A lot of our customers live in small flats with no dishwasher and nowhere to leave a rack standing out. I'd like us to make them a folding two-tier dish rack: plates on edge up top, mugs, bowls and cutlery below. It stands on the draining board and drips straight onto it, so no tray. When the dishes are dry it gets folded and slid into a narrow gap in a cupboard.

Open and empty, it can take up to 480 mm along the counter, 430 mm front to back and 330 mm in height. Folded, it has to go in a 40 mm gap and stay shut there. It should take a dozen dinner plates of up to 270 mm, 10 kg in all, plus 2 kg in the lower tier. It mustn't spread under load on a wet steel board, rock on a flat top, or tip when only one tier is loaded. Cutlery laid along the lower tier has to stay there. Keep it under 1.1 kg. People should be able to set it up in seconds with wet hands, with no tools and no loose bits to lose.

It'll be wet every day for years. Whatever touches the dishes must be food-safe, and I don't want a coating that chips off and lets rust in. We're planning on 50,000 a year, and it has to leave the factory at under €6 or the shop price doesn't work. How it's made and who makes it is up to you.

## Design

The hard pair of demands is 10 kg of plates on a wet steel board and a 40 mm storage gap. The rack must be stiff when open, with no help from friction at its feet, and almost flat when shut.

**A cross that folds to 36 mm**

Two panels hinged along their bottom edges would hold plates in a V, but they need separate legs, which must fold too. If the panels cross in an X, their upper halves hold the plates and their lower halves are the legs. I take the X, opened to 90 degrees.

For the lower tier I weigh a shelf inside the triangle under the crossing. With 400 mm legs the rack would then be only about 307 mm deep. But every cup would stand right under the dripping plates, and be hard to reach there. Instead, a short cup panel swings forward from a second pivot, low on the panel that runs down to the front feet. That, and the longer legs it needs against tipping, make the rack 410 mm deep, which the 430 mm limit allows.

Legs 440 mm long and 20 mm wide, leaning at 45 degrees, stand (440 + 20) × 0.707 = 325 mm high. The main pivot is 200 mm from their tops. Each panel carries its rails on its outer edges and its slats on the inside of those rails. Folded, the legs of both panels share the same 20 mm, with an 8 mm rail on each side: 36 mm. The slats lie face to face, 6 mm apart. Notching the rails into the legs looks neater, but the rails cross the other panel's bars when folded, and a sunk rail would hit them. So the rails lie flat on the edges.

The side bars nest at three widths, each 8 mm thick with 0.8 mm between them: outer legs, inner legs, cup arms. The bottom rail of the long panel stops flush with the inner legs, at 407.4 mm, so the outer legs fold past it. The other six rails are 425 mm long, which is the length of the rack.

**Wood, wire or bamboo**

Coated steel wire is cheap, but its coating is what the brief forbids. Bare stainless wire would last, but I expect its stock and welding to strain €6. Beech is strong enough. Bamboo is too, at about 100 MPa in bending, and it comes naturally as narrow strip, which is all this layout needs. The cost target decides for bamboo, with stainless fasteners.

**Where the plates stand**

Fourteen slats, 7 mm square at 27 mm pitch, leave thirteen gaps of 20 mm, plus a narrower space at each end. A plate's rim passes between the slats and stands on the two lower rails of the upper V, 28 mm either side of the pivot. A 270 mm plate just clears the top rails.

Each lower rail carries about 50 N. Over the 417 mm between the outer legs that gives 50 × 417 / 8 = 2,600 N mm, and on a 20 × 8 section (213 mm³) 12 MPa. At a stiffness of 10 GPa the rail alone would sag about 5.5 mm, which is visible but leaves a 270 mm plate about 1 mm clear of the top rails.

**Stops 14 mm from the pivot**

With slippery feet, the load tries to flatten the X. Plates and rack put about 55 N on each pair of feet, 163 mm out: 8.9 N m. The plates' push on the lower rails adds about 1.6, making 10.5 N m. The cups sit almost over the front feet and hardly change this.

A tie between the feet on each side would see only about 30 N, but it hangs in the wet and must be tucked away at every fold. The rails can do the job. The plate panel's lower rail lands on the front edges of the inner legs. The long panel's middle rail, at the same distance from the pivot, meets the rear edges of the outer legs. That gives four contacts, each 14 mm from the pivot: 10.5 / (4 × 0.014) = 188 N each. More load presses them tighter, and there is nothing to latch.

That force shears each of these two rails along its legs. The flat glue face is 6 × 18 mm, so the shear stress is 188 / 108 = 1.7 MPa. Bamboo takes about 7 MPa along the grain, but much less across it, which is how the rail is loaded here. The push also lands 4 mm off the glue face and prises at the joint, so it needs a load test. Two brads back up the glue at each corner. That is too little margin with 10 kg of plates above, so a 60 mm block of the same strip is glued flat along the leg above each end of both rails, to take the push along its grain: 188 / (6 × 60) = 0.5 MPa. The prising, 2.3 MPa on the rail's own short glue face, would be 0.2 on the block's. The load test has to prove the blocks too, and they add four small pieces to the cost.

The two stops on each side push at right angles, so the pivot sees 188 × 1.41 = 265 N. On a smooth 5 mm barrel, with 6.3 mm of wood behind the countersink, that is 8.4 MPa. A plain screw would put its thread against the bamboo, so I use a standard binding post. Its 15 mm barrel and 1.8 mm head also fix the 0.8 mm gap between the bars, with no setting. A wave washer in that gap gives the drag that keeps the rack shut.

**The trough in front**

The cup panel stops in the same way, on its lower rail and on tails of its arms that meet the bottom rail. The low pivot is 60 mm above the counter and the tails reach 36 mm from it, so they swing clear and the rack stands on its four feet. The long slats and cup slats run 1.5 mm past the low pivot. Opened to 95 degrees, they leave a slot of 1.8 mm between their ends, where 90 would leave 2.1, so cutlery thicker than 1.8 mm, laid along the trough, stays in.

**Strip, saw and drill**

Legs, arms, rails and blocks share one laminated 20 × 8 section with eased edges. At 350,000 rails, 200,000 blocks and 2.1 million slats a year, every extra cut counts. Slats are ripped, planed and sawn, nothing more. Blocks are only sawn off the strip. Rails also get four 1 mm pilot holes, because some brads sit only 4 mm from a rail's end. Legs and arms are drilled in a jig, with holes on the centre line so that one piece turned over serves both sides. Posts, screws, washers, brads and pins are bought.

Assembly starts with the two side frames on the bench, where a driver reaches both ends of each pivot. Slats are glued and pinned to their rails in a comb jig, making three mats. The side frames then stand open in a jig. Each mat is glued on, slid down until its stop rail bears at both ends, and nailed. So the stops are set by contact, not by measuring. The four blocks are then glued on, pressed down against their rails and clamped. After curing, the whole rack is sanded and dipped in food-safe oil; oiling earlier would spoil the glue faces.

**Against the brief**

- Open size: met, 425 × 410 × 325 mm within 480 × 430 × 330.
- Folded: met, 36 mm thick for the 40 mm gap. Staying shut rests on washer drag, to be tested; if too weak, it needs a stiffer washer.
- A dozen 270 mm plates: met for plates whose rims fit the 20 mm gaps, of which there are thirteen; deep ones are to be tried, and if they jam, one slat fewer gives twelve gaps of 22 mm.
- 10 kg and 2 kg without spreading: to be tested on a wet steel top, where the glued joints of the stop rails and their blocks have to prove themselves. If they give, the blocks must be longer.
- Tipping: met for glasses up to 200 mm tall. Plates alone stand between the feet. Below, if the legs ran only 200 mm past the main pivot, the rack's own weight would hold about 790 N mm about the front feet. Five 400 g glasses 145 mm tall, lying along the cup slats, would use an estimated 650, and taller ones could overturn it. So all four legs run 240 mm past the main pivot, which brings the front feet 28 mm further out. The rack's 9.3 N, 115 mm behind them, holds 1,070 N mm. Glasses 200 mm tall have their centres about 27 mm further out than the 145 mm ones, so five use 20 × (33 + 27 - 28) = 640. At about 240 mm tall they would still overturn it. That stays open until the low pivot moves up the legs, with shorter arms to clear the plate panel.
- Rocking: to be tested on each rack after assembly; if it rocks, the two feet it rocks on must be sanded down.
- Cutlery: met for pieces thicker than the 1.8 mm slot; thin stamped ones are to be tried. Should any slip through, the slats must run about 1 mm further past the pivot.
- Mass: met, about 0.94 kg of the 1.1 allowed (1,317 cm³ at 0.7 g/cm³, plus fasteners).
- No tools or loose parts: met. Set-up takes two pulls; doing it in seconds with wet hands is to be tested.
- Food safety: the oil is chosen for it, the glues have still to be; the finished rack is to be tested.
- Wet every day for years: not shown; glue and oiled bamboo need long wet-and-dry cycling against splitting and mould.
- No chipping coat: met, oiled bamboo and bare stainless.
- €6: not costed; a maker and quotes for 50,000 a year are needed before release. The shared section, unmachined slats and standard posts serve it.

Two more weak spots remain. At the top corners a brad enters the leg 10 mm from its end with no pilot, so the legs need one there, as do the cup arms. And the washer, pressed flat, leaves only 0.3 mm of play: two bars swollen by 2% take that up and the pivot stiffens, so a longer barrel and a higher washer must add play, and a soak test is needed.

design.py (build123d, millimetres) builds the pieces and their assembly, and ends with product, the parts list, where each made piece names the folder of its shop programs. Its other words: bodies: what moves as one, the first standing still; joins: how the copies of a body hold; joints: a tree, each at 0 in the pose drawn; holds_by: the pair that keeps a setting, or hand, or load; lifted: off the floor for this move; stops: copies that meet at the end of a range; order: each copy with the way it comes from, and how far; show: about six seconds of the product at work; carries: the load of its use; yearly: how many are made in a year; spec: the ratings, loads, sizes and flows of such a product.

FILE: design.py
"""Folding two-tier bamboo dish rack: three slatted panels on two pivot axes."""
from math import cos, radians, sin

from build123d import *


# Sections
LENGTH = 425
BAR_T, BAR_W = 8, 20            # legs and cup arms
RAIL_W, RAIL_T = BAR_W, BAR_T   # the same planed strip, laid flat
SLAT = 7                        # square
EASE, SLAT_EASE = 1, 0.5        # radius on the long edges

# Panels: lengths run along the bars from the panel's pivot
LEG_TOP, LEG_TAIL = 200, 240    # the longer tails bring the front feet out under the glasses
LOW_PIVOT = 165                 # below the main pivot
ARM_TOP, ARM_TAIL = 137, 35
MAIN_OPEN, CUP_OPEN = 90, 95    # degrees from folded
SLATS, PITCH = 14, 27
BLOCK_L = 60                    # of the same strip, glued along the legs above the main pivot's stop rails
SLAT_TAIL = 1.5                 # long and cup slats run past the low pivot and close the trough for cutlery

# Every crossing is glued bare and nailed
BRAD_D, BRAD_L, BRAD_HEAD_D, BRAD_HEAD_H = 1.2, 22, 2, 1    # 18 gauge, through a rail into a bar
BRAD_Y = (0, 6)                                             # two to a corner, away from the stop edge and the bar's end
PILOT = 1                                                   # through the rails, so that the brads don't split their ends
PIN_D, PIN_L = 0.6, 12                                      # 23 gauge, headless, through a slat into a rail
NAIL_SET = 0.3                                              # below the face

# Pivots: a binding post, whose screw seats on the end of its smooth barrel
POST_D, POST_L, POST_BORE_L = 5, 15, 8                      # barrel, tapped M4
HEAD_D, HEAD_H = 8, 1.8
CROSS_W, CROSS_T, CROSS_DEPTH = 4.4, 0.9, 2.2               # PH2 recess
SCREW_D, SCREW_L, THREAD_PITCH = 4, 6, 0.7
CAP_D, CAP_H, CAP_RIM = 9.5, 1.8, 0.5                       # the screw's low domed head
WASHER_D, WASHER_BORE, WASHER_T = 10, 5.3, 0.5              # DIN 137 B wave washer between the bars, 1.1 high when free
PIVOT_HOLE = POST_D + 0.2
COUNTERSINK = POST_D + 2 * HEAD_H
BAR_GAP = HEAD_H + POST_L - 2 * BAR_T                       # set by the post; the washer gives when the bars swell

# Middle planes of the side bars
OUTER_X = (LENGTH - BAR_T) / 2
INNER_X = OUTER_X - BAR_T - BAR_GAP
ARM_X = INNER_X - BAR_T - BAR_GAP
BOTTOM_RAIL_L = 2 * INNER_X + BAR_T         # flush, so that the outer legs fold past it
SLAT_X = [(i - (SLATS - 1) / 2) * PITCH for i in range(SLATS)]


def stop_rail(opening):
    """Pivot to the middle of a rail that lands on the other panel's bars at this opening, of 90 degrees or more."""
    a = radians(opening)
    edge = (BAR_W / 2 + EASE - (BAR_W / 2 + RAIL_T - EASE) * cos(a)) / sin(a) - EASE
    return edge + RAIL_W / 2


# Middles of each panel's rails, lowest first
PLATE_RAILS = [stop_rail(MAIN_OPEN), LEG_TOP - RAIL_W / 2]
CUP_RAILS = [stop_rail(CUP_OPEN), ARM_TOP - RAIL_W / 2]
LONG_RAILS = [CUP_RAILS[0] - LOW_PIVOT, *PLATE_RAILS]
LONG_SLAT_L = LEG_TOP + LOW_PIVOT + SLAT_TAIL
PLATE_SLAT_L = PLATE_RAILS[1] - PLATE_RAILS[0] + RAIL_W
CUP_SLAT_L = ARM_TOP + SLAT_TAIL

LEAN = MAIN_OPEN / 2
PIVOT_Z = LEG_TAIL * cos(radians(LEAN)) + BAR_W / 2 * sin(radians(LEAN))

# A panel's own axes: x along the rails, y up the bars, z from the rails toward the dishes.
OUTER_FACE = Plane((BAR_T / 2, 0, 0), x_dir=(0, 1, 0), z_dir=(1, 0, 0))


def side_bar(below, above, head_at=None, hole_at=None):
    """A leg or arm about its pivot, with its outer face toward +x; turned over, it serves the other side."""
    with BuildPart() as bar:
        with BuildSketch(Plane.XZ.offset(below)):
            RectangleRounded(BAR_T, BAR_W, EASE)
        extrude(amount=-(below + above))
        if head_at is not None:
            with Locations(OUTER_FACE), Locations((head_at, 0)):
                CounterSinkHole(PIVOT_HOLE / 2, COUNTERSINK / 2, counter_sink_angle=90)
        if hole_at is not None:
            with Locations(OUTER_FACE), Locations((hole_at, 0)):
                Hole(PIVOT_HOLE / 2)
    return bar.part


def rail(length, bar_x):
    """A rail with its slat face at z = 0, nailed to bars at +-bar_x."""
    with BuildPart() as strip:
        with BuildSketch(Plane.YZ), Locations((0, -RAIL_T / 2)):
            RectangleRounded(RAIL_W, RAIL_T, EASE)
        extrude(amount=length / 2, both=True)
        with Locations([(x, y) for x in (-bar_x, bar_x) for y in BRAD_Y]):
            Hole(PILOT / 2)
    return strip.part


def slat(length):
    """A slat from y = 0 down, lying on z = 0."""
    with BuildPart() as strip:
        with BuildSketch(Plane.XZ), Locations((0, SLAT / 2)):
            RectangleRounded(SLAT, SLAT, SLAT_EASE)
        extrude(amount=length)
    return strip.part


def make_inner_leg():
    return side_bar(LEG_TAIL, LEG_TOP, head_at=-LOW_PIVOT, hole_at=0)


def make_outer_leg():
    return side_bar(LEG_TAIL, LEG_TOP, head_at=0)


def make_cup_arm():
    return side_bar(ARM_TAIL, ARM_TOP, hole_at=0)


def make_back_rail():
    return rail(LENGTH, INNER_X)


def make_bottom_rail():
    return rail(BOTTOM_RAIL_L, INNER_X)


def make_plate_rail():
    return rail(LENGTH, OUTER_X)


def make_cup_rail():
    return rail(LENGTH, ARM_X)


def make_long_slat():
    return slat(LONG_SLAT_L)


def make_plate_slat():
    return slat(PLATE_SLAT_L)


def make_cup_slat():
    return slat(CUP_SLAT_L)


def make_stop_block():
    """A length of the strip from y = 0 up, its glue face at z = 0."""
    with BuildPart() as block:
        with BuildSketch(Plane.XZ), Locations((0, -RAIL_T / 2)):
            RectangleRounded(RAIL_W, RAIL_T, EASE)
        extrude(amount=-BLOCK_L)
    return block.part


def make_rail_nail():
    """A brad, the top of its head at z = 0."""
    with BuildPart() as brad:
        with BuildSketch():
            Circle(BRAD_D / 2)
        extrude(amount=-BRAD_L)
        with BuildSketch():
            Circle(BRAD_HEAD_D / 2)
        extrude(amount=-BRAD_HEAD_H)
    return brad.part


def make_slat_nail():
    with BuildPart() as pin:
        with BuildSketch():
            Circle(PIN_D / 2)
        extrude(amount=-PIN_L)
    return pin.part


def cross_recess(top):
    """The room for the driver in a head whose top is at this height."""
    with BuildPart() as cross:
        for plane in (Plane.XZ, Plane.YZ):
            with BuildSketch(plane), Locations((0, top)):
                Polygon((-CROSS_W / 2, 0), (-CROSS_T, -CROSS_DEPTH), (CROSS_T, -CROSS_DEPTH), (CROSS_W / 2, 0), align=None)
            extrude(amount=CROSS_T / 2, both=True)
    return cross.part


def make_pivot_post():
    """Countersunk barrel, the top of its head at z = 0."""
    r, head_r, end = POST_D / 2, HEAD_D / 2, -HEAD_H - POST_L
    with BuildPart() as post:
        with BuildSketch(Plane.XZ):
            Polygon((0, 0), (0, end + POST_BORE_L), (SCREW_D / 2, end + POST_BORE_L), (SCREW_D / 2, end), (r, end),
                    (r, -HEAD_H), (head_r, head_r - r - HEAD_H), (head_r, 0), align=None)
        revolve(axis=Axis.Z)
        add(cross_recess(0), mode=Mode.SUBTRACT)
    return post.part


def make_pivot_screw():
    """The post's screw, the underside of its head at z = 0."""
    r, cap_r = SCREW_D / 2, CAP_D / 2
    with BuildPart() as screw:
        with BuildSketch(Plane.XZ):
            with BuildLine():
                Polyline((0, CAP_H), (0, -SCREW_L), (r, -SCREW_L), (r, 0), (cap_r, 0), (cap_r, CAP_RIM))
                TangentArc((0, CAP_H), (cap_r, CAP_RIM), tangent=(1, 0))
            make_face()
        revolve(axis=Axis.Z)
        add(cross_recess(CAP_H), mode=Mode.SUBTRACT)
    return screw.part


def make_pivot_washer():
    """Wave washer, drawn flat."""
    with BuildPart() as washer:
        with BuildSketch():
            Circle(WASHER_D / 2)
            Circle(WASHER_BORE / 2, mode=Mode.SUBTRACT)
        extrude(amount=WASHER_T)
    return washer.part


# The plate and cup panels face the long panel, so their x runs to the left.
OVER = Rot(0, 180, 0)
LONG = Pos(0, 0, PIVOT_Z) * Rot(LEAN, 0, 0)
PLATE = LONG * Rot(MAIN_OPEN, 0, 0) * OVER
CUP = LONG * Pos(0, -LOW_PIVOT, 0) * Rot(CUP_OPEN, 0, 0) * OVER
PANELS = [(LONG, LONG_RAILS, INNER_X), (PLATE, PLATE_RAILS, OUTER_X), (CUP, CUP_RAILS, ARM_X)]


def bar_places(panel, x):
    """Left, then right, each with its outer face outward."""
    return sorted([panel * OVER * Pos(x, 0, 0), panel * Pos(x, 0, 0)], key=lambda place: place.position.X)


def rail_places(panel, rails):
    """Lowest first; the top one lies end for end."""
    return [panel * Pos(0, y, -BAR_W / 2) * Rot(0, 0, 180 if y == rails[-1] else 0) for y in rails]


def slat_places(panel, top):
    return [panel * Pos(x, top, -BAR_W / 2) for x in SLAT_X]


def block_places(panel):
    """Left, then right, on the upper edge of the main pivot's stop rail and flush with its ends."""
    end = (LENGTH - RAIL_W) / 2
    places = [panel * Pos(x, PLATE_RAILS[0] + RAIL_W / 2, -BAR_W / 2) for x in (-end, end)]
    return sorted(places, key=lambda place: place.position.X)


BRADS = [place * Pos(x, y, NAIL_SET - RAIL_T) * OVER for panel, rails, bar_x in PANELS
         for place in rail_places(panel, rails) for x in (-bar_x, bar_x) for y in BRAD_Y]
PINS = [place * Pos(x, 0, SLAT - NAIL_SET) for panel, rails, _ in PANELS for place in rail_places(panel, rails) for x in SLAT_X]

# On the outer face of each pair of bars, z outward: main left, main right, low left, low right
PIVOTS = [place * OUTER_FACE.location for place in bar_places(LONG, OUTER_X) + bar_places(CUP, INNER_X)]
WASHER_SEAT = Pos(0, 0, -BAR_T - BAR_GAP)
SCREW_SEAT = Pos(0, 0, -HEAD_H - POST_L) * OVER

if __name__ == "__main__":
    inner_leg, outer_leg, cup_arm = make_inner_leg(), make_outer_leg(), make_cup_arm()
    back_rail, plate_rail, cup_rail = make_back_rail(), make_plate_rail(), make_cup_rail()
    long_slat, plate_slat, cup_slat = make_long_slat(), make_plate_slat(), make_cup_slat()
    stop_block, brad, pin = make_stop_block(), make_rail_nail(), make_slat_nail()
    post, screw, washer = make_pivot_post(), make_pivot_screw(), make_pivot_washer()
    assembly = Compound(children=[
        *[place * inner_leg for place in bar_places(LONG, INNER_X)],  # Inner leg
        rail_places(LONG, LONG_RAILS)[0] * make_bottom_rail(),  # Bottom rail-1
        *[place * back_rail for place in rail_places(LONG, LONG_RAILS)[1:]],  # Back rail
        *[place * long_slat for place in slat_places(LONG, LEG_TOP)],  # Long slat
        *[place * outer_leg for place in bar_places(PLATE, OUTER_X)],  # Outer leg
        *[place * plate_rail for place in rail_places(PLATE, PLATE_RAILS)],  # Plate rail
        *[place * plate_slat for place in slat_places(PLATE, LEG_TOP)],  # Plate slat
        *[place * cup_arm for place in bar_places(CUP, ARM_X)],  # Cup arm
        *[place * cup_rail for place in rail_places(CUP, CUP_RAILS)],  # Cup rail
        *[place * cup_slat for place in slat_places(CUP, ARM_TOP)],  # Cup slat
        *[place * stop_block for place in block_places(LONG) + block_places(PLATE)],  # Stop block
        *[place * brad for place in BRADS],  # Rail nail
        *[place * pin for place in PINS],  # Slat nail
        *[place * post for place in PIVOTS],  # Pivot post
        *[place * WASHER_SEAT * washer for place in PIVOTS],  # Pivot washer
        *[place * SCREW_SEAT * screw for place in PIVOTS],  # Pivot screw
    ])


def copies(name, count, first=1):
    return [f"{name}-{first + i}" for i in range(count)]


def way(panel, x, y, z):
    """A direction of the panel in the rack's frame."""
    return list((panel * Pos(x, y, z)).position - panel.position)


def nailed_panel(name, place, bar, rails, rails_before):
    """The copies, glue joints and assembly steps of one panel; its nails are numbered on from the rails before it."""
    bars, slats, mat = copies(bar, 2), copies(f"{name} slat", SLATS), f"{name} mat"
    brads, pins = (copies(nail, each * len(rails), each * rails_before + 1)
                   for nail, each in (("Rail nail", len(bars) * len(BRAD_Y)), ("Slat nail", SLATS)))
    steps = [
        # Bare slats are glued and pinned to their rails in a comb jig.
        {"group": mat, "steps": [{"put": rails}, *[{"put": put, "from": way(place, 0, 0, 1), "travel": 30} for put in (slats, pins)]]},
        # The mat is glued to the bars, slid down until its stop rail bears at both ends, and nailed.
        {"put": [f"@{mat}"], "from": way(place, 0, 0.2, -1), "travel": 60},
        {"put": brads, "from": way(place, 0, 0, -1), "travel": 30}]
    return bars + rails + slats + brads + pins, [[piece, r, "glue"] for piece in bars + slats for r in rails], steps


def side_frame(n, side):
    """Two legs and an arm, stacked on their posts on the bench before any rail ties them."""
    def put(name, way_x):
        return {"put": [name], "from": [way_x, 0, 0], "travel": 30}
    steps = [{"put": [f"Outer leg-{n}"]}]
    for pivot, bar in ((n, "Inner leg"), (n + 2, "Cup arm")):
        steps += [put(f"Pivot post-{pivot}", side), put(f"Pivot washer-{pivot}", -side),
                  put(f"{bar}-{n}", -side), put(f"Pivot screw-{pivot}", -side)]
    return [{"group": f"side {n}", "steps": steps}, put(f"@side {n}", side)]


def pivot_copies(first):
    return [copy for name in ("Pivot post", "Pivot washer", "Pivot screw") for copy in copies(name, 2, first)]


long_copies, long_joins, long_steps = nailed_panel("Long", LONG, "Inner leg", ["Bottom rail-1", *copies("Back rail", 2)], 0)
plate_copies, plate_joins, plate_steps = nailed_panel("Plate", PLATE, "Outer leg", copies("Plate rail", 2), len(LONG_RAILS))
cup_copies, cup_joins, cup_steps = nailed_panel("Cup", CUP, "Cup arm", copies("Cup rail", 2), len(LONG_RAILS + PLATE_RAILS))

# Each block is glued to its leg and pressed down on the stop rail, once that is nailed
long_blocks, plate_blocks = copies("Stop block", 2), copies("Stop block", 2, 3)
block_joins = [[block, mate, "glue"]
               for blocks, bar, stop in ((long_blocks, "Inner leg", "Back rail-1"), (plate_blocks, "Outer leg", "Plate rail-1"))
               for block, leg in zip(blocks, copies(bar, 2)) for mate in (leg, stop)]
block_steps = [{"put": blocks, "from": way(place, 0, 0.2, -1), "travel": 60}
               for place, blocks in ((LONG, long_blocks), (PLATE, plate_blocks))]
MADE = ["Inner leg", "Outer leg", "Cup arm", "Back rail", "Bottom rail", "Plate rail", "Cup rail",
        "Long slat", "Plate slat", "Cup slat", "Stop block"]
STAINLESS = {"material": "stainless steel 304", "finish": "stainless steel"}

product = {
    "name": "Folding bamboo dish rack",
    "yearly": 50000,
    "pieces": {
        # Legs, arms, rails and blocks are laminated from strips
        **{name: {"folder": name.lower().replace(" ", "_"), "material": "bamboo", "finish": "oiled bamboo"} for name in MADE},
        "Rail nail": {"bought": "brad nail 1.2 x 22, 18 gauge, stainless A2", **STAINLESS},
        "Slat nail": {"bought": "headless pin nail 0.6 x 12, 23 gauge, stainless A2", **STAINLESS},
        "Pivot post": {"bought": "binding post M4, barrel 5 x 15, countersunk cross-recess head, stainless A2", **STAINLESS,
                       "threads": [{"male": False, "d": SCREW_D, "pitch": THREAD_PITCH,
                                    "from": [0, 0, -HEAD_H - POST_L], "to": [0, 0, POST_BORE_L - HEAD_H - POST_L]}]},
        "Pivot screw": {"bought": "binding screw M4x6, low cross-recess head, stainless A2, thread lock", **STAINLESS,
                        "threads": [{"male": True, "d": SCREW_D, "pitch": THREAD_PITCH, "from": [0, 0, 0], "to": [0, 0, -SCREW_L]}]},
        "Pivot washer": {"bought": "DIN137 M5", "material": "stainless spring steel 301", "finish": "stainless steel"},
    },
    "bodies": {     # posts and washers may turn with either bar
        "long panel": long_copies + long_blocks + pivot_copies(1),
        "plate panel": plate_copies + plate_blocks,
        "cup panel": cup_copies + pivot_copies(3),
    },
    "joins": long_joins + plate_joins + cup_joins + block_joins,      # waterproof polyurethane glue
    # Weight holds each panel open on its stops; the wave washers at both its pivots, of which one is named, hold it shut
    # The rack is lifted to fold the legs, as the outer ones swing below the feet.
    "joints": [
        {"name": "fold cup", "type": "hinge", "on": "long panel", "moves": "cup panel", "at": list(CUP.position),
         "axis": [-1, 0, 0], "range": [0, CUP_OPEN], "holds_by": ["Pivot washer-3", "Inner leg-1"]},
        {"name": "fold", "type": "hinge", "on": "long panel", "moves": "plate panel", "at": list(PLATE.position),
         "axis": [-1, 0, 0], "range": [0, MAIN_OPEN], "holds_by": ["Pivot washer-1", "Outer leg-1"], "lifted": True},
    ],
    "stops": [      # each rail lands on the left and the right bar alike
        {"joint": "fold", "at": 0, "between": ["Plate rail-1", "Inner leg-1"]},
        {"joint": "fold", "at": 0, "between": ["Back rail-1", "Outer leg-2"]},
        {"joint": "fold", "at": MAIN_OPEN, "between": ["Plate rail-2", "Inner leg-1"]},
        {"joint": "fold cup", "at": 0, "between": ["Cup rail-1", "Inner leg-1"]},
        {"joint": "fold cup", "at": 0, "between": ["Bottom rail-1", "Cup arm-2"]},
        {"joint": "fold cup", "at": CUP_OPEN, "between": ["Cup rail-2", "Inner leg-1"]},
    ],
    # The side frames stand open in a jig while the mats go on. When the glue has cured, the rack is sanded and dipped in food-safe oil.
    "order": [*side_frame(1, -1), *side_frame(2, 1), *long_steps, *plate_steps, *block_steps, *cup_steps],
    "show": [
        {"move": {"fold cup": CUP_OPEN}, "seconds": 1.3},
        {"move": {"fold": MAIN_OPEN}, "seconds": 1.7},
        {"move": {"fold": 0}, "seconds": 1.7},
        {"move": {"fold cup": 0}, "seconds": 1.3},
    ],
    "carries": [
        {"on": ["Back rail-1", "Plate rail-1"], "newtons": 100},    # plates stand between the slats, on these rails
        {"on": ["Bottom rail-1", "Cup rail-1"], "newtons": 20},     # cups lie on the slats just above these rails
    ],
    "spec": {"size": [LENGTH, None, None], "grams": 940, "use": "wet"},
}
